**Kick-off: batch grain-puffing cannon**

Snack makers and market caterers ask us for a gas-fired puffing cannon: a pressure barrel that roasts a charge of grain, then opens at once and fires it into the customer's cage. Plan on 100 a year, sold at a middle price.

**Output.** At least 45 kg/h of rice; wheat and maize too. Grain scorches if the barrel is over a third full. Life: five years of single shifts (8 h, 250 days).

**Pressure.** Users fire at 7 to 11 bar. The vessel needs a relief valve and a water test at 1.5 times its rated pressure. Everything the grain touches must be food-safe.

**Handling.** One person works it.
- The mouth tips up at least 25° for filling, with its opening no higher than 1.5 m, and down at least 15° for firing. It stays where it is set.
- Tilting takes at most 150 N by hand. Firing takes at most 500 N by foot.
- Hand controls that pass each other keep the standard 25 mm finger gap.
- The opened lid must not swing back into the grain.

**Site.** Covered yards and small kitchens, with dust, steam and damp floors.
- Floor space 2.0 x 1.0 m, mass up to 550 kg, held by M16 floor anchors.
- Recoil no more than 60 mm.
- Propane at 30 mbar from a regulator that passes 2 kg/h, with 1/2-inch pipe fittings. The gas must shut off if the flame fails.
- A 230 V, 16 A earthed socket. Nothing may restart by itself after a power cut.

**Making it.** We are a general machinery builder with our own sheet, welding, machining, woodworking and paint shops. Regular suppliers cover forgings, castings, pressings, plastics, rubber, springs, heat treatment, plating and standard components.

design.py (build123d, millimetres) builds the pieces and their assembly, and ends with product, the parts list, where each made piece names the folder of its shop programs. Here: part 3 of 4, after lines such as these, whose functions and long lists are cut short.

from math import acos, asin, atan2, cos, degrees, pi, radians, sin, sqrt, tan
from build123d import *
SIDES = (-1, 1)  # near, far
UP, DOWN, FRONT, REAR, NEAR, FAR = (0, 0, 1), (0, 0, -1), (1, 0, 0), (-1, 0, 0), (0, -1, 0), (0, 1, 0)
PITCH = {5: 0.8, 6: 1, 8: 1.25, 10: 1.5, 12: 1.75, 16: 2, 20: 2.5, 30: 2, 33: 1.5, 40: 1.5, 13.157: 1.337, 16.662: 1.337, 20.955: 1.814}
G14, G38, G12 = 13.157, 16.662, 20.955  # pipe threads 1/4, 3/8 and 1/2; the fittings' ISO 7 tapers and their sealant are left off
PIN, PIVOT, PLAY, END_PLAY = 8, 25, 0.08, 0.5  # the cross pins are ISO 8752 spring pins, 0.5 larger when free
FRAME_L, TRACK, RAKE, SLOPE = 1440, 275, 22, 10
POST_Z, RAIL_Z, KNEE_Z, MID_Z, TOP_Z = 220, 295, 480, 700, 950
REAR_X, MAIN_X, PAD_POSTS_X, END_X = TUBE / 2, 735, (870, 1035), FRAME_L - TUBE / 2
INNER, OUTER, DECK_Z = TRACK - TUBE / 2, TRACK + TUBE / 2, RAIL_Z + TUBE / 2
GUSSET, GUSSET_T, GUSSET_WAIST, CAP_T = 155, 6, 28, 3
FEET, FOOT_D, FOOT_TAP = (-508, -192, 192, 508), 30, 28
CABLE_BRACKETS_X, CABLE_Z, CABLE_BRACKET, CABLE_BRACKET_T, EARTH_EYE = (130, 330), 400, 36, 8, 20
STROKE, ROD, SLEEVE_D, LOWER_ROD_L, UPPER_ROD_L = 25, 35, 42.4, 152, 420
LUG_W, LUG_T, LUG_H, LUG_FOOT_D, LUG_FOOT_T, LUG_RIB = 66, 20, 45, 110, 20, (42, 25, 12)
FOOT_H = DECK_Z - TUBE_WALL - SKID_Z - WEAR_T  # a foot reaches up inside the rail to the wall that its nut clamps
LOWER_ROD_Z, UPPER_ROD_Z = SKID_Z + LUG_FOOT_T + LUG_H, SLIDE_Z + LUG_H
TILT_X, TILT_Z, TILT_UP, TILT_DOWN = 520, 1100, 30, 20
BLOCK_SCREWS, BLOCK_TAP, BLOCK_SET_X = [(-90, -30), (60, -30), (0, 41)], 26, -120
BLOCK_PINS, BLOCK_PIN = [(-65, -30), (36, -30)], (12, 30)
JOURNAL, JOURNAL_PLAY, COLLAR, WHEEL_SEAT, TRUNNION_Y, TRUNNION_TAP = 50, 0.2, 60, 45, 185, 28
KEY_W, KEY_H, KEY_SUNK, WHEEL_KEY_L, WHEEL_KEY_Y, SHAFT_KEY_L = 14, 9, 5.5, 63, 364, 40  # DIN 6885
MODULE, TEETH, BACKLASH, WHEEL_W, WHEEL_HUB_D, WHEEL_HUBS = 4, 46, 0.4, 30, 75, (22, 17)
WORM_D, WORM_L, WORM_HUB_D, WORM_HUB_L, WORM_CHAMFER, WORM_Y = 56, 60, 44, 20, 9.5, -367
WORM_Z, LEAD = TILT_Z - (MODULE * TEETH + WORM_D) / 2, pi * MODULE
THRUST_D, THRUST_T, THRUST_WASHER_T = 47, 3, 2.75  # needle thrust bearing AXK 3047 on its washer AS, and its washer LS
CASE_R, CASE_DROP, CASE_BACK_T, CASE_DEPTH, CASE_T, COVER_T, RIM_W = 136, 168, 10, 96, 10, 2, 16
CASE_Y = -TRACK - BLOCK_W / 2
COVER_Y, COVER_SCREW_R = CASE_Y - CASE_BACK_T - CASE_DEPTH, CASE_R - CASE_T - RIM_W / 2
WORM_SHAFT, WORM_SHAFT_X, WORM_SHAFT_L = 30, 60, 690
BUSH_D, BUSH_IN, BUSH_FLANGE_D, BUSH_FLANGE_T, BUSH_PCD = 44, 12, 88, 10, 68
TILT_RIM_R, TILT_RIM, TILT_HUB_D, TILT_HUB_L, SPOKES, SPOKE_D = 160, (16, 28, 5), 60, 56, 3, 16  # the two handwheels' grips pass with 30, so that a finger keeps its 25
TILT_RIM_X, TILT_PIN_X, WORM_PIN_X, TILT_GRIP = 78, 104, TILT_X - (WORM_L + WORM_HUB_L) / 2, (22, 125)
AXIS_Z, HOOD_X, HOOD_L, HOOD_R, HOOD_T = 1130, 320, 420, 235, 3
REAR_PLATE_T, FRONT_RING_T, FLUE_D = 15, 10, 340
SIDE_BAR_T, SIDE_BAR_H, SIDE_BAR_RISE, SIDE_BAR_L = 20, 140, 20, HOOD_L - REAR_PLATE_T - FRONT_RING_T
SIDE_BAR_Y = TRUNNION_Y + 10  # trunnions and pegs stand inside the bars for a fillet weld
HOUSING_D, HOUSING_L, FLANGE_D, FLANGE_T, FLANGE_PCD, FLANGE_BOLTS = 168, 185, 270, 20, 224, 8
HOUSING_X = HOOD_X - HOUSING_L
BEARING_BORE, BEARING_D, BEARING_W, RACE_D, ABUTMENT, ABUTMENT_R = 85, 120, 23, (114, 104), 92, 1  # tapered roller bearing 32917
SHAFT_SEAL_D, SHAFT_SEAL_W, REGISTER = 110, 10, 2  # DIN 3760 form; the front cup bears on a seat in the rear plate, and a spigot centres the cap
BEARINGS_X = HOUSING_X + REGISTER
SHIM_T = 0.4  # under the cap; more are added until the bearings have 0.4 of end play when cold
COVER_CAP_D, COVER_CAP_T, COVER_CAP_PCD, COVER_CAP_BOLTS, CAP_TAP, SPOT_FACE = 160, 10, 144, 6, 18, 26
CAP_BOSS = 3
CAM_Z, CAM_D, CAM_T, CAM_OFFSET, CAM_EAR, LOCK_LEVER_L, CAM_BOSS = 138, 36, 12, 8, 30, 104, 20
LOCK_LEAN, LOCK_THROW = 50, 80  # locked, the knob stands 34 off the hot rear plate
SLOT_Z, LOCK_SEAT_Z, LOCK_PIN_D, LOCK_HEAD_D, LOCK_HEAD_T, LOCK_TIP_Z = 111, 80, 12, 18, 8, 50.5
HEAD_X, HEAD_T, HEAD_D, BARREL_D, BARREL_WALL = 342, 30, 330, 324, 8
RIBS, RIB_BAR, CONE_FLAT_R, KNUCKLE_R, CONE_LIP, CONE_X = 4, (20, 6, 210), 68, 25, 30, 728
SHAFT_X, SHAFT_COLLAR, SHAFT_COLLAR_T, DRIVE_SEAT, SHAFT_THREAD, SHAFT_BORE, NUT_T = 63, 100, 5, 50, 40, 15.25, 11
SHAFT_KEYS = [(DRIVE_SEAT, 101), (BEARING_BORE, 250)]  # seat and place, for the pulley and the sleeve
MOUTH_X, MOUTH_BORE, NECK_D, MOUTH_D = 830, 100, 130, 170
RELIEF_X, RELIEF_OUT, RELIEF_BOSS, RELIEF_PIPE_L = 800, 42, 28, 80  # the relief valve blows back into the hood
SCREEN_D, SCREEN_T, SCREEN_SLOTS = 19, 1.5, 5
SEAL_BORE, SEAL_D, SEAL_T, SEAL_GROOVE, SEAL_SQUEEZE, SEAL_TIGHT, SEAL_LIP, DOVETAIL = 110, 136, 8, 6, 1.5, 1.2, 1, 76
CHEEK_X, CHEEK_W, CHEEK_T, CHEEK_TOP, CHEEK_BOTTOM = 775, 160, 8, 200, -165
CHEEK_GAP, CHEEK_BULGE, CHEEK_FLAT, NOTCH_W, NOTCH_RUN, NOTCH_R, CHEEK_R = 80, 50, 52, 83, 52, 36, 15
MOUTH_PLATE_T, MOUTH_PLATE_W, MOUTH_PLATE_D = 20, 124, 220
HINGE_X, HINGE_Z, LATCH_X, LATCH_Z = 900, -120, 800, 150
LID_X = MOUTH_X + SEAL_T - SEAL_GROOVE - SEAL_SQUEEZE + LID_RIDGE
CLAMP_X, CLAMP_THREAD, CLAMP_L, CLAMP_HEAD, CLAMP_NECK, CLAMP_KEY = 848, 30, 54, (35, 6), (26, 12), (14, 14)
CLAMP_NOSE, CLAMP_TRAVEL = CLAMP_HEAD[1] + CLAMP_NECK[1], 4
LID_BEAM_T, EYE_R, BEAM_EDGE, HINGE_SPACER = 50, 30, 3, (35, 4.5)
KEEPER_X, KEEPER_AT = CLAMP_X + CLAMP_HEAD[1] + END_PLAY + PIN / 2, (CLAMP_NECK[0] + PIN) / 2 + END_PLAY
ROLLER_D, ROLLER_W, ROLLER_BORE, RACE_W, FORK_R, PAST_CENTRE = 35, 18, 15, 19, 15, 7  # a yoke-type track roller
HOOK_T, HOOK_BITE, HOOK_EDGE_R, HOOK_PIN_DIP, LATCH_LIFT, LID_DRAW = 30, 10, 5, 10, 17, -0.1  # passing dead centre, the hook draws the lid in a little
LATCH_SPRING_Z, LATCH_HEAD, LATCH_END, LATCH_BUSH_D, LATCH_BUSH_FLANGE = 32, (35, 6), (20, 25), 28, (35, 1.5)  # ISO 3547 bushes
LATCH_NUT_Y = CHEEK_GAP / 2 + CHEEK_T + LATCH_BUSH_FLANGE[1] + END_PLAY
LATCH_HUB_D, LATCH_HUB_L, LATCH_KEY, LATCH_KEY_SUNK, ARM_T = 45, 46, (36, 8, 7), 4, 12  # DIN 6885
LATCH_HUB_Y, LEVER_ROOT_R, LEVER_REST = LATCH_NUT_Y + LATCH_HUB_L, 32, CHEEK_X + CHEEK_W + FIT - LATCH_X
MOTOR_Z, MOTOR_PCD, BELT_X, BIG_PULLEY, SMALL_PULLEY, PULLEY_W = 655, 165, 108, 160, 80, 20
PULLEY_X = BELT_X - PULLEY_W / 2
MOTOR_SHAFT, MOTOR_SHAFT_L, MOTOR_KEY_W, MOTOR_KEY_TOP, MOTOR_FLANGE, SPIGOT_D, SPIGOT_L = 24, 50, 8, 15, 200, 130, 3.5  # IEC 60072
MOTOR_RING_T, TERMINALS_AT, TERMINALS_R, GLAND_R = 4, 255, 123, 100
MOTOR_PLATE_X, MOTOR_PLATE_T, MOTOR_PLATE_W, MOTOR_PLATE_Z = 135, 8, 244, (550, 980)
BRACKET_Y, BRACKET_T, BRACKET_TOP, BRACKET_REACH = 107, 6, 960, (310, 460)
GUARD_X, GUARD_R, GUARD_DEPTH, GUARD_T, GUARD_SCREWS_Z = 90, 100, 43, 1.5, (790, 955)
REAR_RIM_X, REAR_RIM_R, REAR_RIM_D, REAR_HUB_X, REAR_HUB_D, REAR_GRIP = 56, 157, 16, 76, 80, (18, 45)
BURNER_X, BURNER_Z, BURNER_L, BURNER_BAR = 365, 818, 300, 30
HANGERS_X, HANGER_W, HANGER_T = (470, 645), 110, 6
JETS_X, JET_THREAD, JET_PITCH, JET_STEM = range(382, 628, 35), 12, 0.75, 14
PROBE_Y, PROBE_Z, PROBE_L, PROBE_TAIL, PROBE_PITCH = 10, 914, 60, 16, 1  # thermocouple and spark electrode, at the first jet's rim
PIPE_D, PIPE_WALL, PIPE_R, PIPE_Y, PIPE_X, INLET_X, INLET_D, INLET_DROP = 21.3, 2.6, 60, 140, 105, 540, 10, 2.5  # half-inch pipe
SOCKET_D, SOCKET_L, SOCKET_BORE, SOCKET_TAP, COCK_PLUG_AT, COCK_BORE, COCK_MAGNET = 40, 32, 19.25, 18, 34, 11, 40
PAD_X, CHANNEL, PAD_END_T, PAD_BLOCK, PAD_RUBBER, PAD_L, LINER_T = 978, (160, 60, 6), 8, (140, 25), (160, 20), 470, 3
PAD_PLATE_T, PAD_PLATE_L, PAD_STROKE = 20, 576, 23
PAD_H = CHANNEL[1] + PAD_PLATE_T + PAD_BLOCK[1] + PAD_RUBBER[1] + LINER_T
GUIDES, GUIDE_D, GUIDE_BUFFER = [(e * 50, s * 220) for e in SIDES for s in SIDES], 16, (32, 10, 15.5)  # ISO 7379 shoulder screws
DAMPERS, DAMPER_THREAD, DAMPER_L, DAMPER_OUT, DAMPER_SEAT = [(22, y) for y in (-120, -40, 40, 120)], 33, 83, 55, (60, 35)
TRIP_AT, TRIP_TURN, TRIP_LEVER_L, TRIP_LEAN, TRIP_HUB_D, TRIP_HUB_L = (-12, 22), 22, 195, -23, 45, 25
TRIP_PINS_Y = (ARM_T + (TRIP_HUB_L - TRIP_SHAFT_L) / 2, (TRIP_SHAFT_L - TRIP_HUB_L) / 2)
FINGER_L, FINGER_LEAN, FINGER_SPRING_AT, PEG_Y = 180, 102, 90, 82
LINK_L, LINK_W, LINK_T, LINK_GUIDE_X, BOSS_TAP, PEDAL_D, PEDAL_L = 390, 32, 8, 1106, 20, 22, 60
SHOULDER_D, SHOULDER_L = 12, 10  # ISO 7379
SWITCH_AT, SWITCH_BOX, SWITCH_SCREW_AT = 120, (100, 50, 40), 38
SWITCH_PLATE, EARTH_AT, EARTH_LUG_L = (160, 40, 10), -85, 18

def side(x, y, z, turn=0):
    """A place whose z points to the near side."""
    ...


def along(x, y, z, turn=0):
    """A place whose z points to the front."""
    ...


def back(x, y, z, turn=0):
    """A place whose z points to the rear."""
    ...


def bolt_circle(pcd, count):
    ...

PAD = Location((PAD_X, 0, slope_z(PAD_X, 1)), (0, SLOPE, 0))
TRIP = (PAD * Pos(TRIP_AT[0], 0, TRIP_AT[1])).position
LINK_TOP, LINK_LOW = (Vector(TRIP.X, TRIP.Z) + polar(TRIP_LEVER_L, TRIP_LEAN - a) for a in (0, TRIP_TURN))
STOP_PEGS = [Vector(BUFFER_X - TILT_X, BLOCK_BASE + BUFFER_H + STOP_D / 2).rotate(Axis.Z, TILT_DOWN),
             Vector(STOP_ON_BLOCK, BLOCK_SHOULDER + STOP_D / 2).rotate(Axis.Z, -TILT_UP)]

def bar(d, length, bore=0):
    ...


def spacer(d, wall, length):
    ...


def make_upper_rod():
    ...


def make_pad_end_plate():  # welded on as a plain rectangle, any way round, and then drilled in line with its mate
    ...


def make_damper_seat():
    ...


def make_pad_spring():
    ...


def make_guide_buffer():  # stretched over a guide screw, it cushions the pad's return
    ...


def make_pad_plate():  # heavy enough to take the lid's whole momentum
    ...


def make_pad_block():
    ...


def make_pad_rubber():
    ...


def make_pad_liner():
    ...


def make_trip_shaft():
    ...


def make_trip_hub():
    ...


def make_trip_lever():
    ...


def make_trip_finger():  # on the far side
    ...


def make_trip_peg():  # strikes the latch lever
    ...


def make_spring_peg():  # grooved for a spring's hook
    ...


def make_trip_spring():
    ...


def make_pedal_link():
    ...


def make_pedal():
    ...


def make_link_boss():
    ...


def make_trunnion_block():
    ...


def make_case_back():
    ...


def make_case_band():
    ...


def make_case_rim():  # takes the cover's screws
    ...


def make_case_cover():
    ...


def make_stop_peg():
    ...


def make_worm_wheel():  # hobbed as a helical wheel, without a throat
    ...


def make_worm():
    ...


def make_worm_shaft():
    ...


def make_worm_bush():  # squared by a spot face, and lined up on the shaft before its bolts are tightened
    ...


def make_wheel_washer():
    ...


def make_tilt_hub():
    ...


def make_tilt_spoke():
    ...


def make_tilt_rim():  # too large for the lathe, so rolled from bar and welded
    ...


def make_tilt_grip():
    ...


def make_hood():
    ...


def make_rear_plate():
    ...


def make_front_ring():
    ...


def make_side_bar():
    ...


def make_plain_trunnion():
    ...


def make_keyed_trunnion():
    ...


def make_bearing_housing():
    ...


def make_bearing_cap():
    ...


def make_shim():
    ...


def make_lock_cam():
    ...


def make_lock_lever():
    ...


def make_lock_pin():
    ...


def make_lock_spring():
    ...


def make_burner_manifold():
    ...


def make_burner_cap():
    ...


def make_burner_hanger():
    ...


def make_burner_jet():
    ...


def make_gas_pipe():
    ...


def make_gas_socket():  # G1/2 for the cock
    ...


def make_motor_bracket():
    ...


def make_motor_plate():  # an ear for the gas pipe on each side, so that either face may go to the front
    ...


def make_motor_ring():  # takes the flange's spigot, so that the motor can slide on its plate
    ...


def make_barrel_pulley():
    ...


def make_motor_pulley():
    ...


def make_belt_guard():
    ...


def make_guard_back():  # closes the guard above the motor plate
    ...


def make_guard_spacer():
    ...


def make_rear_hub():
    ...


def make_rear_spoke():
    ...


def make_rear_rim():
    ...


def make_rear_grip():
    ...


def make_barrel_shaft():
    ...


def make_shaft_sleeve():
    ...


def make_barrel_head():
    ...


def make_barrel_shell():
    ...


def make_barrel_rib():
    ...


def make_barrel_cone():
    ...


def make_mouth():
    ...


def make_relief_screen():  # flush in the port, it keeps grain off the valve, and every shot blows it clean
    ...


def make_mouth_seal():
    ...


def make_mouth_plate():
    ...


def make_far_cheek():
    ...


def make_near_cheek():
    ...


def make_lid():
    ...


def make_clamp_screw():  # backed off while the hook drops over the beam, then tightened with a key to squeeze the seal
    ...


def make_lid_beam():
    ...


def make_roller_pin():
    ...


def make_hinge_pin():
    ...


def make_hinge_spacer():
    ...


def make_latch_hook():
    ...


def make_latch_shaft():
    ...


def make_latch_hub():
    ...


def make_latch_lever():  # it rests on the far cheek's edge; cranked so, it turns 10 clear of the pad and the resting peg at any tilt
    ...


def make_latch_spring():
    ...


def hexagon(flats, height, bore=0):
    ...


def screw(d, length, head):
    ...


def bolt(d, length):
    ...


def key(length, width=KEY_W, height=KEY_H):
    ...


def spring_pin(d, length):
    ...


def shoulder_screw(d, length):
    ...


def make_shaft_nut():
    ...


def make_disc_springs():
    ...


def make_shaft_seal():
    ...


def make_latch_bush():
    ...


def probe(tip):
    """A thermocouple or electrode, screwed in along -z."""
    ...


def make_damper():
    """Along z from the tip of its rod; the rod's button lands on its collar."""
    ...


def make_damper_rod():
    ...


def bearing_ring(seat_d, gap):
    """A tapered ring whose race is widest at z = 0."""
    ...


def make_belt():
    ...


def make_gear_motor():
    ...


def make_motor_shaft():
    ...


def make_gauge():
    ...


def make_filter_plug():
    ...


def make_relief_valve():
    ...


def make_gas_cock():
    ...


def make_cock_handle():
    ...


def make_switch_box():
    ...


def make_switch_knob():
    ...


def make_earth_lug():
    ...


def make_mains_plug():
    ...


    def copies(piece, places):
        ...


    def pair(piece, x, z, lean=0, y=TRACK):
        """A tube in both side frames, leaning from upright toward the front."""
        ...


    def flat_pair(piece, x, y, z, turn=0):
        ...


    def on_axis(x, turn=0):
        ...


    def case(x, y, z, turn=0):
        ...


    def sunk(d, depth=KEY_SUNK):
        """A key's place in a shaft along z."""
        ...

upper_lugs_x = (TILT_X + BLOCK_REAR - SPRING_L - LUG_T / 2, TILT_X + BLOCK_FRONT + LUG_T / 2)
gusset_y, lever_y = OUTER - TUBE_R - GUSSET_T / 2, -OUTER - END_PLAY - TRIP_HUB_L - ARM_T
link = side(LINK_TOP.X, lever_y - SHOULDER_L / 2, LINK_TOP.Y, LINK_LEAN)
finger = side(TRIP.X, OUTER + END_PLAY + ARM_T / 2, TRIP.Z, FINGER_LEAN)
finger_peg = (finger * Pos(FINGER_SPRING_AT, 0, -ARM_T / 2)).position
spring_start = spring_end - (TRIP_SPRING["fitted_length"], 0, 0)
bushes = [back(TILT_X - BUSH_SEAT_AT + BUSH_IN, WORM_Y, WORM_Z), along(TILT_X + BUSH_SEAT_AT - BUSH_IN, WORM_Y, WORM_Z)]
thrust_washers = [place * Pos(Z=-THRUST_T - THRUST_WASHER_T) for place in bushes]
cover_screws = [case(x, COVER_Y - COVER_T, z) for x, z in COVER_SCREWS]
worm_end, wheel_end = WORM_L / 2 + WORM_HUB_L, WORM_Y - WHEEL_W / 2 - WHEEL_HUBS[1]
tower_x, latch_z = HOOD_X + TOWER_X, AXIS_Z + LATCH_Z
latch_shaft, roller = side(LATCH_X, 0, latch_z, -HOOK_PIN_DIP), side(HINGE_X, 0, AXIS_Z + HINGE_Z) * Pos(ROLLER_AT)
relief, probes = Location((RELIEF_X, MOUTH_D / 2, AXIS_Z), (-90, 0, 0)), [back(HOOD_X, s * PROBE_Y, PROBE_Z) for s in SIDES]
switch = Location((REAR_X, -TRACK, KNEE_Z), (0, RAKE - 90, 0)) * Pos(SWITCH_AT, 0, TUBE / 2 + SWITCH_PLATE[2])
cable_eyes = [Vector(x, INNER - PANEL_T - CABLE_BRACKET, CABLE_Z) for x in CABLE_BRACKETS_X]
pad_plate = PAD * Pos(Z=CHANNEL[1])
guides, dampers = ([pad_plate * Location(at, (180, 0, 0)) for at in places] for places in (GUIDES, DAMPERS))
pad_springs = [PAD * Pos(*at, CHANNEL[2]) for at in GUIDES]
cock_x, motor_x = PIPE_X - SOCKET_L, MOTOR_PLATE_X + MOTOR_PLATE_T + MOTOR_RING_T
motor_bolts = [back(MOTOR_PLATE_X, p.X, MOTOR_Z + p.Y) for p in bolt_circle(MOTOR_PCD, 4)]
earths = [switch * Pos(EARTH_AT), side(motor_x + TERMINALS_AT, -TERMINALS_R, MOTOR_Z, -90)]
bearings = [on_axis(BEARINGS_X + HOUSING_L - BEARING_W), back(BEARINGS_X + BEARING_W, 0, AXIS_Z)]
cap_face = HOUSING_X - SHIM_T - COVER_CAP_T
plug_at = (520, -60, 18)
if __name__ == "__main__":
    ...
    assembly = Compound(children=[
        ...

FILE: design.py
        *copies(make_pad_end_plate(), [PAD * side(0, s * (OUTER - PAD_END_T / 2), 0) for s in SIDES]),  # Pad end plate
        *copies(make_damper_seat(), [place * Pos(Z=CHANNEL[1]) for place in dampers]),  # Damper seat
        *copies(make_damper(), dampers),  # Damper
        *copies(make_damper_rod(), dampers),  # Damper rod

        *copies(make_pad_spring(), pad_springs),  # Pad spring
        *copies(shoulder_screw(GUIDE_D, CHANNEL[1] + GUIDE_BUFFER[1]), guides),  # Guide screw
        *copies(make_guide_buffer(), [place * Pos(Z=CHANNEL[1]) for place in guides]),  # Guide buffer
        pad_plate * Pos(Z=PAD_PLATE_T / 2) * make_pad_plate(),  # Pad plate-1
        pad_plate * Pos(Z=PAD_PLATE_T + PAD_BLOCK[1] / 2) * make_pad_block(),  # Pad block-1
        PAD * Pos(Z=PAD_H - LINER_T - PAD_RUBBER[1] / 2) * make_pad_rubber(),  # Pad rubber-1
        PAD * Pos(Z=PAD_H) * make_pad_liner(),  # Pad liner-1
        Location((TRIP.X, lever_y, TRIP.Z), (-90, 0, 0)) * make_trip_shaft(),  # Trip shaft-1
        *copies(make_trip_hub(), [side(TRIP.X, y + TRIP_HUB_L / 2, TRIP.Z) for y in TRIP_PINS_Y]),  # Trip hub
        *copies(spring_pin(PIN, 45), [Pos(TRIP.X, y, TRIP.Z - 22.5) for y in TRIP_PINS_Y]),  # Short pin
        side(TRIP.X, lever_y + ARM_T / 2, TRIP.Z, TRIP_LEAN) * make_trip_lever(),  # Trip lever-1
        finger * make_trip_finger(),  # Trip finger-1
        finger * Pos(FINGER_L, 0, -ARM_T / 2) * make_trip_peg(),  # Trip peg-1
        *copies(make_spring_peg(), [Location(at, (-90, 0, 0)) for at in ((spring_start.X - PIN / 2, OUTER, spring_start.Z), finger_peg)]),  # Spring peg
        along(*spring_start) * make_trip_spring(),  # Trip spring-1
        link * make_pedal_link(),  # Pedal link-1
        link * Pos(LINK_L, 0, LINK_T / 2) * make_pedal(),  # Pedal-1
        side(LINK_GUIDE_X, -OUTER, RAIL_Z) * make_link_boss(),  # Link boss-1
        *copies(shoulder_screw(SHOULDER_D, SHOULDER_L), [side(x, lever_y, z) for x, z in ((LINK_TOP.X, LINK_TOP.Y), (LINK_GUIDE_X, RAIL_Z))]),  # Shoulder screw
        switch * make_switch_box(),  # Switch box-1
        switch * Pos(Z=SWITCH_BOX[2] - 8) * make_switch_knob(),  # Switch knob-1
        *copies(screw(5, 40, bar(8.5, 5)), [switch * Pos(s * SWITCH_SCREW_AT, 0, SWITCH_BOX[2] - 6) for s in SIDES]),  # Switch screw
        *copies(bar(11, 1, 6.4), earths),  # Earth washer
        *copies(make_earth_lug(), [place * Pos(Z=1) for place in earths]),  # Earth lug
        *copies(screw(6, 10, bar(12, 4.6)), [place * Pos(Z=2) for place in earths]),  # Earth screw
        along(*plug_at) * make_mains_plug(),  # Mains plug-1

        *flat_pair(make_trunnion_block(), TILT_X, TRACK, TILT_Z),  # Trunnion block
        *pair(make_upper_rod(), upper_lugs_x[0] - 2 * LUG_T, UPPER_ROD_Z, 90),  # Upper rod
        *pair(bar(10, -20), TILT_X + BLOCK_SET_X, UPPER_ROD_Z + ROD / 2 + 20),  # Rod set screw
        case(0, CASE_Y - CASE_BACK_T / 2, 0) * make_case_back(),  # Case back-1
        case(0, WORM_Y, 0) * make_case_band(),  # Case band-1
        case(0, COVER_Y + CASE_T / 2, 0) * make_case_rim(),  # Case rim-1
        *copies(spring_pin(*BLOCK_PIN), [case(x, CASE_Y - CASE_BACK_T + BLOCK_PIN[1], z) for x, z in BLOCK_PINS]),  # Case pin
        *copies(bolt(12, 30), [case(x, CASE_Y - CASE_BACK_T, z) for x, z in BLOCK_SCREWS]),  # Case bolt
        case(0, COVER_Y, 0) * make_case_cover(),  # Case cover-1
        *copies(bar(11, 1, 6.4), cover_screws),  # Cover washer
        *copies(screw(6, 10, bar(12, 4.6)), [place * Pos(Z=1) for place in cover_screws]),  # Cover screw
        *copies(make_worm_bush(), bushes),  # Worm bush
        *copies(bolt(8, 20), [place * Pos(p.X, p.Y, BUSH_IN + BUSH_FLANGE_T) for place in bushes for p in bolt_circle(BUSH_PCD, 4)]),  # Bush bolt
        along(WORM_SHAFT_X, WORM_Y, WORM_Z) * make_worm_shaft(),  # Worm shaft-1
        along(TILT_X - worm_end, WORM_Y, WORM_Z) * make_worm(),  # Worm-1
        *copies(make_disc_springs(), [back(TILT_X - worm_end, WORM_Y, WORM_Z), along(TILT_X + worm_end, WORM_Y, WORM_Z)]),  # Disc springs
        *copies(bar(THRUST_D, THRUST_WASHER_T, WORM_SHAFT), thrust_washers),  # Thrust washer
        *copies(bar(THRUST_D, -THRUST_T, WORM_SHAFT), bushes),  # Thrust bearing
        side(WORM_PIN_X, WORM_Y + 22.5, WORM_Z) * spring_pin(PIN, 45),  # Short pin-3
        along(WORM_SHAFT_X, WORM_Y, WORM_Z) * make_tilt_hub(),  # Tilt hub-1
        side(TILT_PIN_X, WORM_Y + 30, WORM_Z) * spring_pin(PIN, 60),  # Long pin-1
        *copies(make_tilt_spoke(), [along(TILT_RIM_X, WORM_Y, WORM_Z, 180 + k * 360 / SPOKES) * along(TILT_HUB_D / 2, 0, 0) for k in range(SPOKES)]),  # Tilt spoke
        along(TILT_RIM_X, WORM_Y, WORM_Z) * make_tilt_rim(),  # Tilt rim-1
        back(TILT_RIM_X - TILT_RIM[1] / 2, WORM_Y - TILT_RIM_R, WORM_Z) * make_tilt_grip(),  # Tilt grip-1

        on_axis(HOOD_X) * make_hood(),  # Hood-1
        on_axis(HOOD_X) * make_rear_plate(),  # Rear plate-1
        on_axis(HOOD_X + HOOD_L - FRONT_RING_T) * make_front_ring(),  # Front ring-1
        *flat_pair(make_side_bar(), TILT_X, SIDE_BAR_Y + SIDE_BAR_T / 2, TILT_Z),  # Side bar
        *copies(make_stop_peg(), [Location((TILT_X + p.X, s * TRUNNION_Y, TILT_Z + p.Y), (-90 * s, 0, 0)) for s in SIDES for p in STOP_PEGS]),  # Stop peg
        case(0, -TRUNNION_Y, 0, -90) * make_keyed_trunnion(),  # Keyed trunnion-1
        case(0, TRUNNION_Y, 0) * Rot(X=180) * make_plain_trunnion(),  # Plain trunnion-1
        *copies(key(WHEEL_KEY_L), [case(0, -WHEEL_KEY_Y, 0, s * 90) * sunk(WHEEL_SEAT) for s in SIDES]),  # Wheel key
        case(0, WORM_Y + WHEEL_W / 2, 0, -90) * make_worm_wheel(),  # Worm wheel-1
        case(0, wheel_end, 0) * make_wheel_washer(),  # Wheel washer-1
        case(0, wheel_end - 6, 0) * bolt(12, 30),  # Wheel bolt-1
        Pos(HOOD_X, 0, AXIS_Z) * make_bearing_housing(),  # Bearing housing-1
        *copies(bolt(12, 35), [back(HOOD_X - FLANGE_T + 1, p.X, AXIS_Z + p.Y) for p in bolt_circle(FLANGE_PCD, FLANGE_BOLTS)]),  # Flange bolt
        *copies(bearing_ring(BEARING_D, 0.03), bearings),  # Bearing cup
        on_axis(HOUSING_X - SHIM_T / 2) * make_shim(),  # Shim-1
        on_axis(cap_face - CAP_BOSS) * make_bearing_cap(),  # Bearing cap-1
        *copies(make_shaft_seal(), [on_axis(x) for x in (HOOD_X + REAR_PLATE_T - SHAFT_SEAL_W, cap_face - CAP_BOSS)]),  # Shaft seal
        *copies(bolt(8, 25), [back(cap_face, p.X, AXIS_Z + p.Y) for p in bolt_circle(COVER_CAP_PCD, COVER_CAP_BOLTS)]),  # Cap bolt
        side(tower_x, 20, AXIS_Z + CAM_Z) * spring_pin(PIN, 40),  # Cam pin-1
        side(tower_x, 0, AXIS_Z + CAM_Z) * make_lock_cam(),  # Lock cam-1
        Location((tower_x, 0, AXIS_Z + CAM_Z), (0, -LOCK_LEAN, 0)) * Pos(Z=CAM_BOSS) * make_lock_lever(),  # Lock lever-1
        Pos(tower_x, 0, AXIS_Z + LOCK_TIP_Z) * make_lock_pin(),  # Lock pin-1
        Pos(tower_x, 0, AXIS_Z + LOCK_SEAT_Z) * make_lock_spring(),  # Lock spring-1
        along(BURNER_X, 0, BURNER_Z) * make_burner_manifold(),  # Burner manifold-1
        *copies(make_burner_cap(), [along(x, 0, BURNER_Z) for x in (BURNER_X - CAP_T / 2, BURNER_X + BURNER_L + CAP_T / 2)]),  # Burner cap
        *copies(make_burner_hanger(), [along(x, 0, BURNER_Z) for x in HANGERS_X]),  # Burner hanger
        *copies(make_burner_jet(), [Location((x, 0, BURNER_Z + BURNER_BAR / 2 - JET_STEM), (0, 0, 90)) for x in JETS_X]),  # Burner jet
        probes[0] * probe(5),  # Thermocouple-1
        probes[1] * probe(3),  # Spark electrode-1
        Pos(PIPE_X, PIPE_Y, BURNER_Z) * make_gas_pipe(),  # Gas pipe-1
        along(cock_x, PIPE_Y, BURNER_Z) * make_gas_socket(),  # Gas socket-1
        back(cock_x, PIPE_Y, BURNER_Z) * make_gas_cock(),  # Gas cock-1
        side(cock_x - COCK_PLUG_AT, PIPE_Y, BURNER_Z) * make_cock_handle(),  # Cock handle-1
        *flat_pair(make_motor_bracket(), HOOD_X, BRACKET_Y + BRACKET_T / 2, MOTOR_Z),  # Motor bracket
        along(MOTOR_PLATE_X + MOTOR_PLATE_T / 2, 0, MOTOR_Z) * make_motor_plate(),  # Motor plate-1
        along(motor_x - MOTOR_RING_T / 2, 0, MOTOR_Z) * make_motor_ring(),  # Motor ring-1
        along(motor_x, 0, MOTOR_Z) * make_gear_motor(),  # Gear motor-1
        *copies(bar(20, 2, 10.5), motor_bolts),  # Motor washer
        *copies(bolt(10, 30), [place * Pos(Z=2) for place in motor_bolts]),  # Motor bolt
        along(motor_x - MOTOR_SHAFT_L, 0, MOTOR_Z) * make_motor_shaft(),  # Motor shaft-1
        along(PULLEY_X, 0, MOTOR_Z) * make_motor_pulley(),  # Motor pulley-1
        Pos(PULLEY_X + PULLEY_W + 7, 0, MOTOR_Z + MOTOR_SHAFT / 2 + 8) * bar(8, -8),  # Set screw-1
        on_axis(BELT_X) * make_belt(),  # Belt-1
        on_axis(GUARD_X) * make_belt_guard(),  # Belt guard-1
        on_axis(MOTOR_PLATE_X - GUARD_T / 2) * make_guard_back(),  # Guard back-1
        *copies(make_guard_spacer(), [along(GUARD_X + GUARD_T, 0, z) for z in GUARD_SCREWS_Z]),  # Guard spacer
        *copies(bolt(8, 55), [back(GUARD_X, 0, z) for z in GUARD_SCREWS_Z]),  # Guard bolt

        on_axis(SHAFT_X) * make_barrel_shaft(),  # Barrel shaft-1
        on_axis(HEAD_X) * make_barrel_head(),  # Barrel head-1
        on_axis(HEAD_X + HEAD_T) * make_barrel_shell(),  # Barrel shell-1
        *copies(make_barrel_rib(), [on_axis(HEAD_X + HEAD_T + 15, 45 + k * 360 / RIBS) * Pos((BARREL_D - RIB_BAR[0]) / 2 - BARREL_WALL) for k in range(RIBS)]),  # Barrel rib
        back(CONE_X - BARREL_WALL, 0, AXIS_Z) * make_barrel_cone(),  # Barrel cone-1
        on_axis(CONE_X) * make_mouth(),  # Mouth-1
        on_axis(MOUTH_X - SEAL_GROOVE) * make_mouth_seal(),  # Mouth seal-1
        on_axis(CHEEK_X - MOUTH_PLATE_T / 2) * make_mouth_plate(),  # Mouth plate-1
        on_axis(CHEEK_X) * make_near_cheek(),  # Near cheek-1

        on_axis(CHEEK_X) * make_far_cheek(),  # Far cheek-1
        *copies(make_latch_bush(), [Location((LATCH_X, s * (LATCH_NUT_Y - END_PLAY), latch_z), (90 * s, 0, 0)) for s in SIDES]),  # Latch bush
        side(RELIEF_X, (MOUTH_BORE + SCREEN_T) / 2, AXIS_Z) * make_relief_screen(),  # Relief screen-1
        relief * make_relief_valve(),  # Relief valve-1
        relief * back(13 - RELIEF_BOSS, 0, RELIEF_OUT) * spacer(G12, PIPE_WALL, RELIEF_PIPE_L),  # Relief pipe-1
        *copies(bearing_ring(BEARING_BORE, 0), bearings),  # Bearing cone
        on_axis(BEARINGS_X + BEARING_W) * make_shaft_sleeve(),  # Shaft sleeve-1
        *copies(key(SHAFT_KEY_L), [on_axis(x) * sunk(d) for d, x in SHAFT_KEYS]),  # Shaft key
        on_axis(PULLEY_X) * make_barrel_pulley(),  # Barrel pulley-1
        on_axis(REAR_HUB_X) * make_rear_hub(),  # Rear hub-1
        *copies(make_rear_spoke(), [on_axis(REAR_RIM_X, k * 360 / SPOKES - 90) * Rot(X=90) for k in range(SPOKES)]),  # Rear spoke
        on_axis(REAR_RIM_X) * make_rear_rim(),  # Rear rim-1
        back(REAR_RIM_X - REAR_RIM_D / 2, 0, AXIS_Z - REAR_RIM_R) * make_rear_grip(),  # Rear grip-1
        on_axis(REAR_HUB_X - NUT_T) * make_shaft_nut(),  # Shaft nut-1
        back(SHAFT_X, 0, AXIS_Z) * make_gauge(),  # Gauge-1
        on_axis(HEAD_X + HEAD_T) * make_filter_plug(),  # Filter plug-1

        side(HINGE_X, 0, AXIS_Z + HINGE_Z) * make_lid_beam(),  # Lid beam-1
        side(HINGE_X, CHEEK_GAP / 2 + CHEEK_T, AXIS_Z + HINGE_Z) * make_hinge_pin(),  # Hinge pin-1
        *copies(make_hinge_spacer(), [Location((HINGE_X, s * LID_BEAM_T / 2, AXIS_Z + HINGE_Z), (-90 * s, 0, 0)) for s in SIDES]),  # Hinge spacer
        along(HINGE_X - EYE_R, 0, AXIS_Z + HINGE_Z) * spring_pin(PIN, 60),  # Long pin-3
        roller * Pos(Z=-LID_BEAM_T / 2) * make_roller_pin(),  # Roller pin-1
        roller * Pos(Z=-RACE_W / 2) * bar(27.5, RACE_W, ROLLER_BORE),  # Roller race-1
        roller * Pos(Z=-ROLLER_W / 2) * bar(ROLLER_D, ROLLER_W, 27.6),  # Roller-1
        on_axis(CLAMP_X) * make_clamp_screw(),  # Clamp screw-1
        on_axis(LID_X) * make_lid(),  # Lid-1
        *copies(spring_pin(PIN, 50), [side(KEEPER_X, 25, AXIS_Z + s * KEEPER_AT) for s in SIDES]),  # Keeper pin
        side(LATCH_X, 0, latch_z) * make_latch_hook(),  # Latch hook-1
        latch_shaft * make_latch_shaft(),  # Latch shaft-1
        latch_shaft * along(-22, 0, 0) * spring_pin(PIN, 60),  # Long pin-2
        latch_shaft * Pos(Z=LATCH_HUB_L / 2 - LATCH_HUB_Y) * sunk(PIVOT, LATCH_KEY_SUNK) * key(*LATCH_KEY),  # Latch key-1
        latch_shaft * Pos(Z=-LATCH_HUB_Y) * make_latch_hub(),  # Latch hub-1
        side(LATCH_X, LATCH_HUB_Y - ARM_T / 2, latch_z) * make_latch_lever(),  # Latch lever-1
        side(LATCH_X, -LATCH_NUT_Y, latch_z) * bar(37, 3, 21),  # Latch washer-1
        side(LATCH_X, -LATCH_NUT_Y - 3, latch_z) * hexagon(30, 20, 20),  # Latch nut-1
        along(CHEEK_X, 0, latch_z + LATCH_SPRING_Z) * make_latch_spring(),  # Latch spring-1
    ])

    GREY, SILVER, STEEL, STAINLESS = "#a9aaa2 paint", "#c6d0d6 paint", "mild steel S235", "stainless steel 304"  # the silver paint bears 600 C
    PALE = "#b4b5ab rubber"
    S355, ALLOY = "structural steel S355", "alloy steel 42CrMo4"  # the alloy steel is bought quenched and tempered, to a yield of 650 MPa or more
    MADE = [
        ("pine", "#b7b8b0 paint", "Sleeper, Skid beam, Cross tie"),
        (STEEL, GREY, "Bottom rail, Rear post, Raking leg, Top rail, Main post, Mid rail, Sloping rail, Long pad post, Short pad post, End post"),
        (STEEL, GREY, "Cross tube, Front tie, Tube cap, Square gusset, Leg gusset, End gusset, Side panel, Slide plate, Lower rod, Stop sleeve, Lug foot, Guide lug, Lug rib"),
        (STEEL, GREY, "Switch plate, Cable bracket, Pad end plate, Damper seat, Trip hub, Trip lever, Spring peg, Pedal, Link boss"),
        (STEEL, GREY, "Case back, Case band, Case rim, Motor bracket, Motor plate, Belt guard, Guard back"),
        (STEEL, "#75766b paint", "Case cover"),
        (STEEL, SILVER, "Hood, Rear plate, Front ring, Side bar, Burner manifold, Burner cap, Burner hanger, Gas pipe, Gas socket, Bearing cap"),
        (STEEL, "zinc steel", "Wear plate, Slide foot, Upper rod, Wheel washer, Guard spacer, Motor ring"),
        (STEEL, "chrome", "Tilt hub, Tilt spoke, Tilt rim, Tilt grip, Rear hub, Rear spoke, Rear rim, Rear grip"),
        (S355, GREY, "Pad channel, Trip finger, Trip peg, Pedal link"),
        (S355, SILVER, "Keyed trunnion, Plain trunnion, Stop peg, Latch lever, Latch hub"),
        (S355, "zinc steel", "Lock cam, Lock lever"),
        ("steel C45", "blackened steel", "Worm, Worm wheel, Shaft sleeve, Lock pin"),
        ("steel C45", "chrome", "Worm shaft"),
        ("steel C45", "zinc steel", "Trip shaft"),
        (ALLOY, "nickel", "Lid beam, Latch hook, Hinge pin, Clamp screw, Latch shaft, Roller pin"),
        (ALLOY, GREY, "Pad plate"),
        ("cast iron", SILVER, "Bearing housing, Trunnion block, Worm bush, Barrel pulley, Motor pulley"),
        (STAINLESS, "stainless steel", "Barrel shaft, Barrel head, Barrel shell, Barrel rib, Barrel cone, Mouth, Mouth plate, Near cheek, Far cheek, Lid, Hinge spacer"),
        ("brass C360", "brass", "Burner jet"),
        ("spring steel", SILVER, "Recoil spring, Pad spring"),
        (STAINLESS, "stainless steel", "Trip spring, Lock spring, Latch spring, Relief screen, Shim"),
        ("rubber FKM", "black rubber", "Mouth seal"),  # a peroxide-cured grade for steam and food
        ("rubber FKM", PALE, "Pad liner"),
        ("rubber NBR", PALE, "Pad block, Pad rubber, Guide buffer"),  # a high-nitrile damping grade, which rebounds 15 %
    ]
    STANDARD = {  # screws in steel and iron are set with thread locker
        "Skid screw": "WOOD 10x180", "Plate screw": "WOOD 5x40", "Lug bolt": "ISO4017 M16x130", "Foot stud": "ROD M16x80", "Foot nut": "ISO7040 M16",
        "Switch screw": "ISO4762 M5x40", "Earth screw": "ISO7045 M6x10", "Cover screw": "ISO7045 M6x10", "Rod set screw": "ISO4026 M10x20",
        "Set screw": "ISO4026 M8x8", "Case bolt": "ISO4017 M12x30", "Wheel bolt": "ISO4017 M12x30", "Flange bolt": "ISO4017 M12x35",
        "Bush bolt": "ISO4017 M8x20", "Cap bolt": "ISO4017 M8x25", "Guard bolt": "ISO4017 M8x55", "Motor bolt": "ISO4017 M10x30",
        "Motor washer": "ISO7089 M10", "Latch washer": "ISO7089 M20", "Cable gland": "GLAND M16", "Earth gland": "GLAND M12",
    }
    SPRING_PINS = {"Cam pin": "8x40", "Short pin": "8x45", "Keeper pin": "8x50", "Long pin": "8x60", "Case pin": "12x30"}
    MOTOR = "gear motor 230 V 750 W 90 rpm, flange FT165, with terminal box, earth terminal and cable gland"
    SWITCH = "enclosed motor switch 230 V 10 A with overload and no-volt release, fuse and two cable glands"
    COCK = "gas cock valve R1/2 with hose tail, thermoelectric flame-failure shut-off and piezo igniter"
    BEARING = "tapered roller bearing 32917 85x120x23, heat-stabilised and greased for 200 C"
    ROLLER = "stainless needle track roller bearing 15x35x19, cylindrical, 16 kN static, greased for 200 C"
    DAMPER = "hydraulic shock absorber M33x1.5, stroke 23, 170 J, to 6 m/s, with return spring, end stop and lock ring"

    def unit(name, finish, material="steel", **more):
        return {"bought": name, "finish": finish, "material": material, **more}

    def threads(male, d, length, starts=((0, 0, 0),), way=UP, pitch=None):
        return [{"male": male, "d": d, "pitch": pitch or PITCH[d], "from": at, "to": Vector(at) + Vector(way) * length} for at in starts]

    def names(text):
        """'Pin-2, Nut-1..3' as a list of copies."""
        found = []
        for item in text.split(", "):
            name, _, numbers = item.rpartition("-")
            first, _, last = numbers.partition("..")
            found += [f"{name}-{k}" for k in range(int(first), int(last or first) + 1)] if name else [item]
        return found

    def join(kind, piece, others):
        return [[piece, other, kind] for other in names(others)]

    def put(text, way=UP, travel=1500):
        return {"put": names(text), "from": way, "travel": travel}

    def group(name, first, *steps):
        return {"group": name, "steps": [{"put": names(first)}, *steps]}

    def joint(name, on, moves, at, axis, span=None, **more):
        return {"name": name, "type": "hinge", "on": on, "moves": moves, "at": at, "axis": axis, **({"range": span} if span else {}), **more}

    def stop(name, at, between):
        return {"joint": name, "at": at, "between": names(between)}

    def spring(copy, sizes, on, moves, start, way=FRONT):
        return {"copy": copy, "from": [on, start], "to": [moves, Vector(start) + Vector(way) * sizes["fitted_length"]]}

    def side_welds(k):
        return [
            *join("weld", f"Bottom rail-{k}", f"Rear post-{k}, End post-{k}, Main post-{k}, Long pad post-{k}, Short pad post-{k}, Square gusset-{k}, End gusset-{k}, Side panel-{k}, Cross tube-3"),
            *join("weld", f"Rear post-{k}", f"Raking leg-{k}, Square gusset-{k}, Cross tube-1, Lower rod-{k}"),
            *join("weld", f"Raking leg-{k}", f"Mid rail-{k}, Top rail-{k}, Leg gusset-{k}"),
            *join("weld", f"Main post-{k}", f"Mid rail-{k}, Top rail-{k}, Sloping rail-{k}, Square gusset-{k + 2}, Cross tube-4"),
            *join("weld", f"Sloping rail-{k}", f"Long pad post-{k}, Short pad post-{k}, End post-{k}, End gusset-{k}, Side panel-{k}, Tube cap-{k + 2}, Front tie-1, Pad channel-1"),
            *join("weld", f"End post-{k}", f"End gusset-{k}, Cross tube-2, Lower rod-{k + 2}"),
            *join("weld", f"Top rail-{k}", f"Leg gusset-{k}, Square gusset-{k + 2}, Tube cap-{k}, Slide plate-{k}"),
            *join("weld", f"Slide plate-{k}", f"Guide lug-{k + 4}, Guide lug-{k + 6}"),
            *join("weld", f"Mid rail-{k}", f"Side panel-{k}"),
            *join("weld", f"Guide lug-{k + 4}", f"Stop sleeve-{k}"),
        ]

    def side_frame(k, outside, inside):
        return group(
            f"side {k}", f"Bottom rail-{k}", put(f"Rear post-{k}", REAR), put(f"End post-{k}", FRONT), put(f"Main post-{k}, Long pad post-{k}, Short pad post-{k}"),
            put(f"Sloping rail-{k}"), put(f"Raking leg-{k}"), put(f"Mid rail-{k}", outside), put(f"Top rail-{k}"),
            put(f"Square gusset-{k}, Square gusset-{k + 2}, Leg gusset-{k}, End gusset-{k}", outside), put(f"Side panel-{k}", inside),
            put(f"Tube cap-{k}, Tube cap-{k + 2}, Lower rod-{k + 2}", FRONT), put(f"Lower rod-{k}", REAR), put(f"Slide plate-{k}"),
            put(f"Guide lug-{k + 4}, Guide lug-{k + 6}"), put(f"Stop sleeve-{k}"))

    pad_up, switch_up, leg_down = PAD.z_axis.direction, switch.z_axis.direction, -switch.x_axis.direction
    glands = [(switch * Pos(-SWITCH_BOX[0] / 2 - 18, s * 12, SWITCH_BOX[2] / 2)).position for s in SIDES]
    wire_ends = [(place * Pos(EARTH_LUG_L, 0, 4)).position for place in earths]
    motor_run = [((10, -205, 480), FRONT), ((REAR_X, -60, 332), FAR), *[(at, FRONT) for at in cable_eyes], ((430, 200, 370), DOWN)]
    probe_run = [((250, BRACKET_Y, BRACKET_TOP + 12), FAR), ((110, 215, 860), (-1, 0, -1)), ((cock_x - COCK_PLUG_AT, PIPE_Y + COCK_MAGNET, BURNER_Z), NEAR)]
    firing, drawn_in, unclamped = {"handwheel": TILT_DOWN * TEETH}, {"lid": LID_DRAW}, 360 * CLAMP_TRAVEL / PITCH[CLAMP_THREAD]
    made = {name: {"folder": name.lower().replace(" ", "_"), "material": material, "finish": finish} for material, finish, text in MADE for name in text.split(", ")}
    made["Slide foot"]["threads"] = threads(False, 16, -FOOT_TAP, [(0, 0, FOOT_H)])
    made["Burner jet"]["threads"] = threads(True, JET_THREAD, JET_STEM, pitch=JET_PITCH)
    made["Burner manifold"]["threads"] = threads(False, JET_THREAD, JET_STEM, [(0, BURNER_BAR / 2, x - BURNER_X) for x in JETS_X], NEAR, JET_PITCH)
    made["Cable bracket"]["threads"] = [eye for d, y in ((16, 0), (12, -EARTH_EYE)) for eye in threads(False, d, CABLE_BRACKET_T, [(0, y, -CABLE_BRACKET_T / 2)], pitch=1.5)]
    made["Rear plate"]["threads"] = threads(False, 8, REAR_PLATE_T, [(s * PROBE_Y, PROBE_Z - AXIS_Z, 0) for s in SIDES], pitch=PROBE_PITCH)
    made["Damper seat"]["threads"] = threads(False, DAMPER_THREAD, DAMPER_SEAT[1])
    made["Clamp screw"]["threads"] = threads(True, CLAMP_THREAD, CLAMP_L, [(0, 0, CLAMP_NOSE)])
    made["Lid beam"]["threads"] = threads(False, CLAMP_THREAD, CLAMP_L, [(-EYE_R, -HINGE_Z, 0)], FRONT)

    product = {
        "name": "Grain puffing cannon",
        "yearly": 100,
        "pieces": {
            **made,
            **{name: {"bought": size} for name, size in STANDARD.items()},
            **{name: unit(f"spring pin ISO 8752 {size}", "blackened steel", "spring steel") for name, size in SPRING_PINS.items()},
            "Guide screw": unit("shoulder screw ISO 7379 16 x 70 M12", "steel", threads=threads(True, 12, -18)),
            "Latch nut": unit("all-metal lock nut ISO 7042 M20", "zinc steel", threads=threads(False, 20, 20)),
            "Latch bush": unit("flanged dry bush ISO 3547 25x28x11.5, PTFE-lined, for 280 C", "steel"),
            "Latch key": unit("parallel key DIN 6885 8x7x36", "steel"),
            **{name: unit(ROLLER, "stainless steel", "stainless steel") for name in ("Roller", "Roller race")},
            "Thrust bearing": unit("needle thrust bearing AXK 3047 with washer AS 3047", "steel"),
            "Thrust washer": unit("bearing washer LS 3047", "steel"),
            "Shaft seal": unit("rotary shaft seal 92x110x10, PTFE lip in a stainless case, for 260 C", "black plastic", "PTFE"),
            "Disc springs": unit("14 disc springs DIN 2093 A63 in series", "blackened steel", "spring steel", grams=910),
            "Tilt buffer": unit("rubber buffer 50 x 20 with stud M10x28, 70 Shore A", "black rubber", "rubber EPDM", grams=90, threads=threads(True, 10, -28)),
            "Damper": unit(DAMPER, "blackened steel", grams=450, threads=threads(True, DAMPER_THREAD, DAMPER_L, [(0, 0, DAMPER_OUT)])),
            "Damper rod": unit(DAMPER, "steel"),
            "Filter plug": unit("sintered stainless filter plug R3/8", "stainless steel", "stainless steel", threads=threads(True, G38, -11)),
            "Timber dog": unit("timber dog staple 10 x 120", "zinc steel"),
            "Timber washer": unit("large washer ISO 7093 M16", "zinc steel"),
            "Shoulder screw": unit("shoulder screw ISO 7379 12 x 10 M10", "steel", threads=threads(True, 10, -16)),
            "Shaft nut": unit("self-locking shaft nut KMK 8 M40x1.5", "steel", threads=threads(False, SHAFT_THREAD, NUT_T)),
            "Wheel key": unit("parallel key DIN 6885 14x9x63", "steel"),
            "Shaft key": unit("parallel key DIN 6885 14x9x40", "steel"),
            "Bearing cup": unit(BEARING, "steel"),
            "Bearing cone": unit(BEARING, "steel"),
            "Gear motor": unit(MOTOR, "#e4e4dc paint", "aluminium", grams=17000,
                               threads=threads(False, 10, 20, bolt_circle(MOTOR_PCD, 4)) + threads(False, 6, 12, [(-TERMINALS_R, 0, TERMINALS_AT)], FRONT)),
            "Motor shaft": unit(MOTOR, "steel"),
            "Belt": unit("V-belt A51, 1330 datum length", "black rubber", "rubber"),
            "Switch box": unit(SWITCH, "#c9c6b4 plastic", "PC V0", grams=250),
            "Switch knob": unit(SWITCH, "black plastic", "PC V0"),
            "Earth lug": unit("crimp ring terminal DIN 46234 M6", "tin", "copper"),
            **{name: unit("serrated lock washer DIN 6798 M6", "zinc steel") for name in ("Earth washer", "Cover washer")},
            "Mains plug": unit("earthed mains plug CEE 7/7 230 V 16 A", "black plastic", "PVC"),
            "Gas cock": unit(COCK, "brass", "brass", threads=threads(True, G12, -14)),
            "Cock handle": unit(COCK, "#a8901c paint", "brass"),
            "Gauge": unit("steam pressure gauge 63 mm, 0 to 25 bar, R1/4", "chrome", "stainless steel", grams=180, threads=threads(True, G14, -12)),
            "Relief valve": unit("steam relief valve 12.4 bar R1/2, outlet G1/2", "stainless steel", "stainless steel", grams=350,
                                 threads=threads(True, G12, -14) + threads(False, G12, SOCKET_TAP, [(-RELIEF_BOSS, 0, RELIEF_OUT)], FRONT)),
            "Relief pipe": unit("pipe nipple R1/2 x 80", "stainless steel", "stainless steel", threads=threads(True, G12, 15)),
            "Thermocouple": unit("flame-failure thermocouple M8x1 with lead", "stainless steel", "stainless steel", threads=threads(True, 8, -REAR_PLATE_T, pitch=PROBE_PITCH)),
            "Spark electrode": unit("spark electrode M8x1 with lead", "white plastic", "ceramic", threads=threads(True, 8, -REAR_PLATE_T, pitch=PROBE_PITCH)),
        },
        "bodies": {
            "skid": names("Sleeper-1..2, Skid beam-1..2"),
            "frame": names("Bottom rail-1..2, Rear post-1..2, Raking leg-1..2, Switch plate-1, Top rail-1..2, Main post-1..2, Mid rail-1..2, Sloping rail-1..2, "
                           "Long pad post-1..2, Short pad post-1..2, End post-1..2, Cross tube-1..4, Front tie-1, Tube cap-1..4, Square gusset-1..4, Leg gusset-1..2, "
                           "End gusset-1..2, Side panel-1..2, Slide plate-1..2, Guide lug-5..8, Lower rod-1..4, Stop sleeve-1..2, Recoil spring-3..4, "
                           "Slide foot-1..8, Foot stud-1..8, Foot nut-1..8, Pad channel-1, Pad end plate-1..2, Damper seat-1..4, Damper-1..4, Pad spring-1..4, "
                           "Tilt buffer-1..2, Cable bracket-1..2, Cable gland-1..2, Earth gland-1..2, Spring peg-1, Trip spring-1, Link boss-1, Shoulder screw-2, "
                           "Switch box-1, Switch screw-1..2, Earth washer-1, Earth lug-1, Earth screw-1"),
            "pad": names("Pad plate-1, Pad block-1, Pad rubber-1, Pad liner-1, Guide screw-1..4, Guide buffer-1..4"),
            **{f"rod {k}": [f"Damper rod-{k}"] for k in (1, 2, 3, 4)},
            "saddle": names("Trunnion block-1..2, Upper rod-1..2, Rod set screw-1..2, Case back-1, Case band-1, Case rim-1, Case pin-1..2, Case bolt-1..3, "
                            "Case cover-1, Cover washer-1..6, Cover screw-1..6, Worm bush-1..2, Bush bolt-1..8"),
            "worm": names("Worm shaft-1, Worm-1, Disc springs-1..2, Thrust washer-1..2, Thrust bearing-1..2, Short pin-3, Tilt hub-1, Long pin-1, Tilt spoke-1..3, Tilt rim-1, Tilt grip-1"),

            "carriage": names("Hood-1, Rear plate-1, Front ring-1, Side bar-1..2, Keyed trunnion-1, Plain trunnion-1, Wheel key-1..2, Worm wheel-1, Stop peg-1..4, Wheel washer-1, "
                              "Wheel bolt-1, Bearing housing-1, Flange bolt-1..8, Bearing cup-1..2, Bearing cap-1, Cap bolt-1..6, Cam pin-1, Lock spring-1, Burner manifold-1, "
                              "Burner cap-1..2, Burner hanger-1..2, Burner jet-1..8, Gas pipe-1, Gas socket-1, Gas cock-1, Motor bracket-1..2, Motor plate-1, Gear motor-1, "
                              "Motor ring-1, Motor washer-1..4, Motor bolt-1..4, Belt-1, Belt guard-1, Guard back-1, Guard spacer-1..2, Guard bolt-1..2, "
                              "Earth washer-2, Earth lug-2, Earth screw-2, Shim-1, Shaft seal-1..2, Thermocouple-1, Spark electrode-1"),
            "barrel": names("Barrel shaft-1, Barrel head-1, Barrel shell-1, Barrel rib-1..4, Barrel cone-1, Mouth-1, Mouth seal-1, Mouth plate-1, Near cheek-1, Far cheek-1, "
                            "Relief valve-1, Bearing cone-1..2, Shaft sleeve-1, Shaft key-1..2, Barrel pulley-1, Rear hub-1, Rear spoke-1..3, Rear rim-1, "
                            "Rear grip-1, Shaft nut-1, Gauge-1, Filter plug-1, Latch spring-1, Latch bush-1..2, Relief screen-1, Relief pipe-1"),
            "rotor": names("Motor shaft-1, Motor pulley-1, Set screw-1"),
            "beam": names("Lid beam-1, Hinge pin-1, Hinge spacer-1..2, Long pin-3, Roller pin-1, Roller race-1"),
            "roller": names("Roller-1"),
            "clamp screw": names("Clamp screw-1"),
            "lid": names("Lid-1, Keeper pin-1..2"),
            "latch lever": names("Latch lever-1, Latch hub-1"),
            "hook": names("Latch hook-1, Latch shaft-1, Long pin-2, Latch key-1, Latch washer-1, Latch nut-1"),
            "trip": names("Trip shaft-1, Trip hub-1..2, Short pin-1..2, Trip lever-1, Trip finger-1, Trip peg-1, Spring peg-2, Shoulder screw-1"),
            "pedal": names("Pedal link-1, Pedal-1"),
            "lock lever": names("Lock cam-1, Lock lever-1"),
            "lock pin": names("Lock pin-1"),
            "cock handle": names("Cock handle-1"),
            "knob": names("Switch knob-1"),
        },
        "joins": [  # MIG fillet welds; the barrel is TIG welded right through its bevels; the beads are left off
            *side_welds(1),
            *side_welds(2),
            *[[f"{a}-{k}", f"{b}-{k}", "weld"] for k in (1, 2, 3, 4) for a, b in (("Lug foot", "Guide lug"), ("Lug foot", "Lug rib"), ("Guide lug", "Lug rib"))],
            *join("weld", "Pad channel-1", "Pad end plate-1..2, Damper seat-1..4"),
            *join("weld", "Raking leg-1", "Switch plate-1"),
            *join("weld", "Side panel-2", "Cable bracket-1..2"),
            *join("weld", "Bottom rail-1", "Link boss-1"),
            *join("weld", "Main post-2", "Spring peg-1"),
            *join("weld", "Trip lever-1", "Trip hub-1"),
            *join("weld", "Trip finger-1", "Trip hub-2, Trip peg-1, Spring peg-2"),
            *join("weld", "Pedal link-1", "Pedal-1"),
            *join("weld", "Case back-1", "Case band-1"),
            *join("weld", "Case band-1", "Case rim-1"),
            *join("weld", "Tilt hub-1", "Tilt spoke-1..3"),
            *join("weld", "Tilt rim-1", "Tilt spoke-1..3, Tilt grip-1"),
            *join("weld", "Rear hub-1", "Rear spoke-1..3"),
            *join("weld", "Rear rim-1", "Rear spoke-1..3, Rear grip-1"),
            *join("weld", "Rear plate-1", "Side bar-1..2, Hood-1, Motor bracket-1..2"),
            *join("weld", "Front ring-1", "Side bar-1..2, Hood-1"),
            *join("weld", "Side bar-1", "Keyed trunnion-1, Stop peg-1..2"),
            *join("weld", "Side bar-2", "Plain trunnion-1, Stop peg-3..4"),
            *join("weld", "Hood-1", "Motor bracket-1..2, Burner hanger-1..2"),
            *join("weld", "Motor plate-1", "Motor bracket-1..2, Gas pipe-1"),
            *join("weld", "Burner manifold-1", "Burner cap-1..2, Burner hanger-1..2, Gas pipe-1"),
            *join("weld", "Gas pipe-1", "Gas socket-1"),
            *join("weld", "Lock cam-1", "Lock lever-1"),
            *join("weld", "Barrel head-1", "Barrel shaft-1"),
            *join("weld", "Barrel shell-1", "Barrel head-1, Barrel rib-1..4, Barrel cone-1"),
            *join("weld", "Mouth-1", "Barrel cone-1, Mouth plate-1, Relief screen-1"),
            *join("weld", "Mouth plate-1", "Near cheek-1, Far cheek-1"),
            *join("weld", "Latch hub-1", "Latch lever-1"),
            *join("glue", "Pad block-1", "Pad plate-1, Pad rubber-1"),
            *join("glue", "Pad rubber-1", "Pad liner-1"),
            *[[f"Guide screw-{k}", f"Guide buffer-{k}", "press"] for k in (1, 2, 3, 4)],
            *join("press", "Mouth-1", "Mouth seal-1"),
            *join("press", "Lid-1", "Keeper pin-1..2"),
            *[grips for k in (1, 2) for grips in join("press", f"Case pin-{k}", "Trunnion block-1, Case back-1")],
            *[grips for k in (1, 2) for grips in join("press", f"Short pin-{k}", f"Trip shaft-1, Trip hub-{k}")],
            *join("press", "Short pin-3", "Worm shaft-1, Worm-1"),
            *join("press", "Long pin-1", "Worm shaft-1, Tilt hub-1"),
            *join("press", "Long pin-2", "Latch shaft-1, Latch hook-1"),
            *join("press", "Long pin-3", "Hinge pin-1, Lid beam-1"),
            *join("press", "Bearing housing-1", "Cam pin-1"),
            *join("press", "Lid beam-1", "Roller pin-1"),
            *join("press", "Near cheek-1", "Latch bush-1"),
            *join("press", "Far cheek-1", "Latch bush-2"),
            *join("press", "Rear plate-1", "Shaft seal-1"),
            *join("press", "Bearing cap-1", "Shaft seal-2"),
        ],
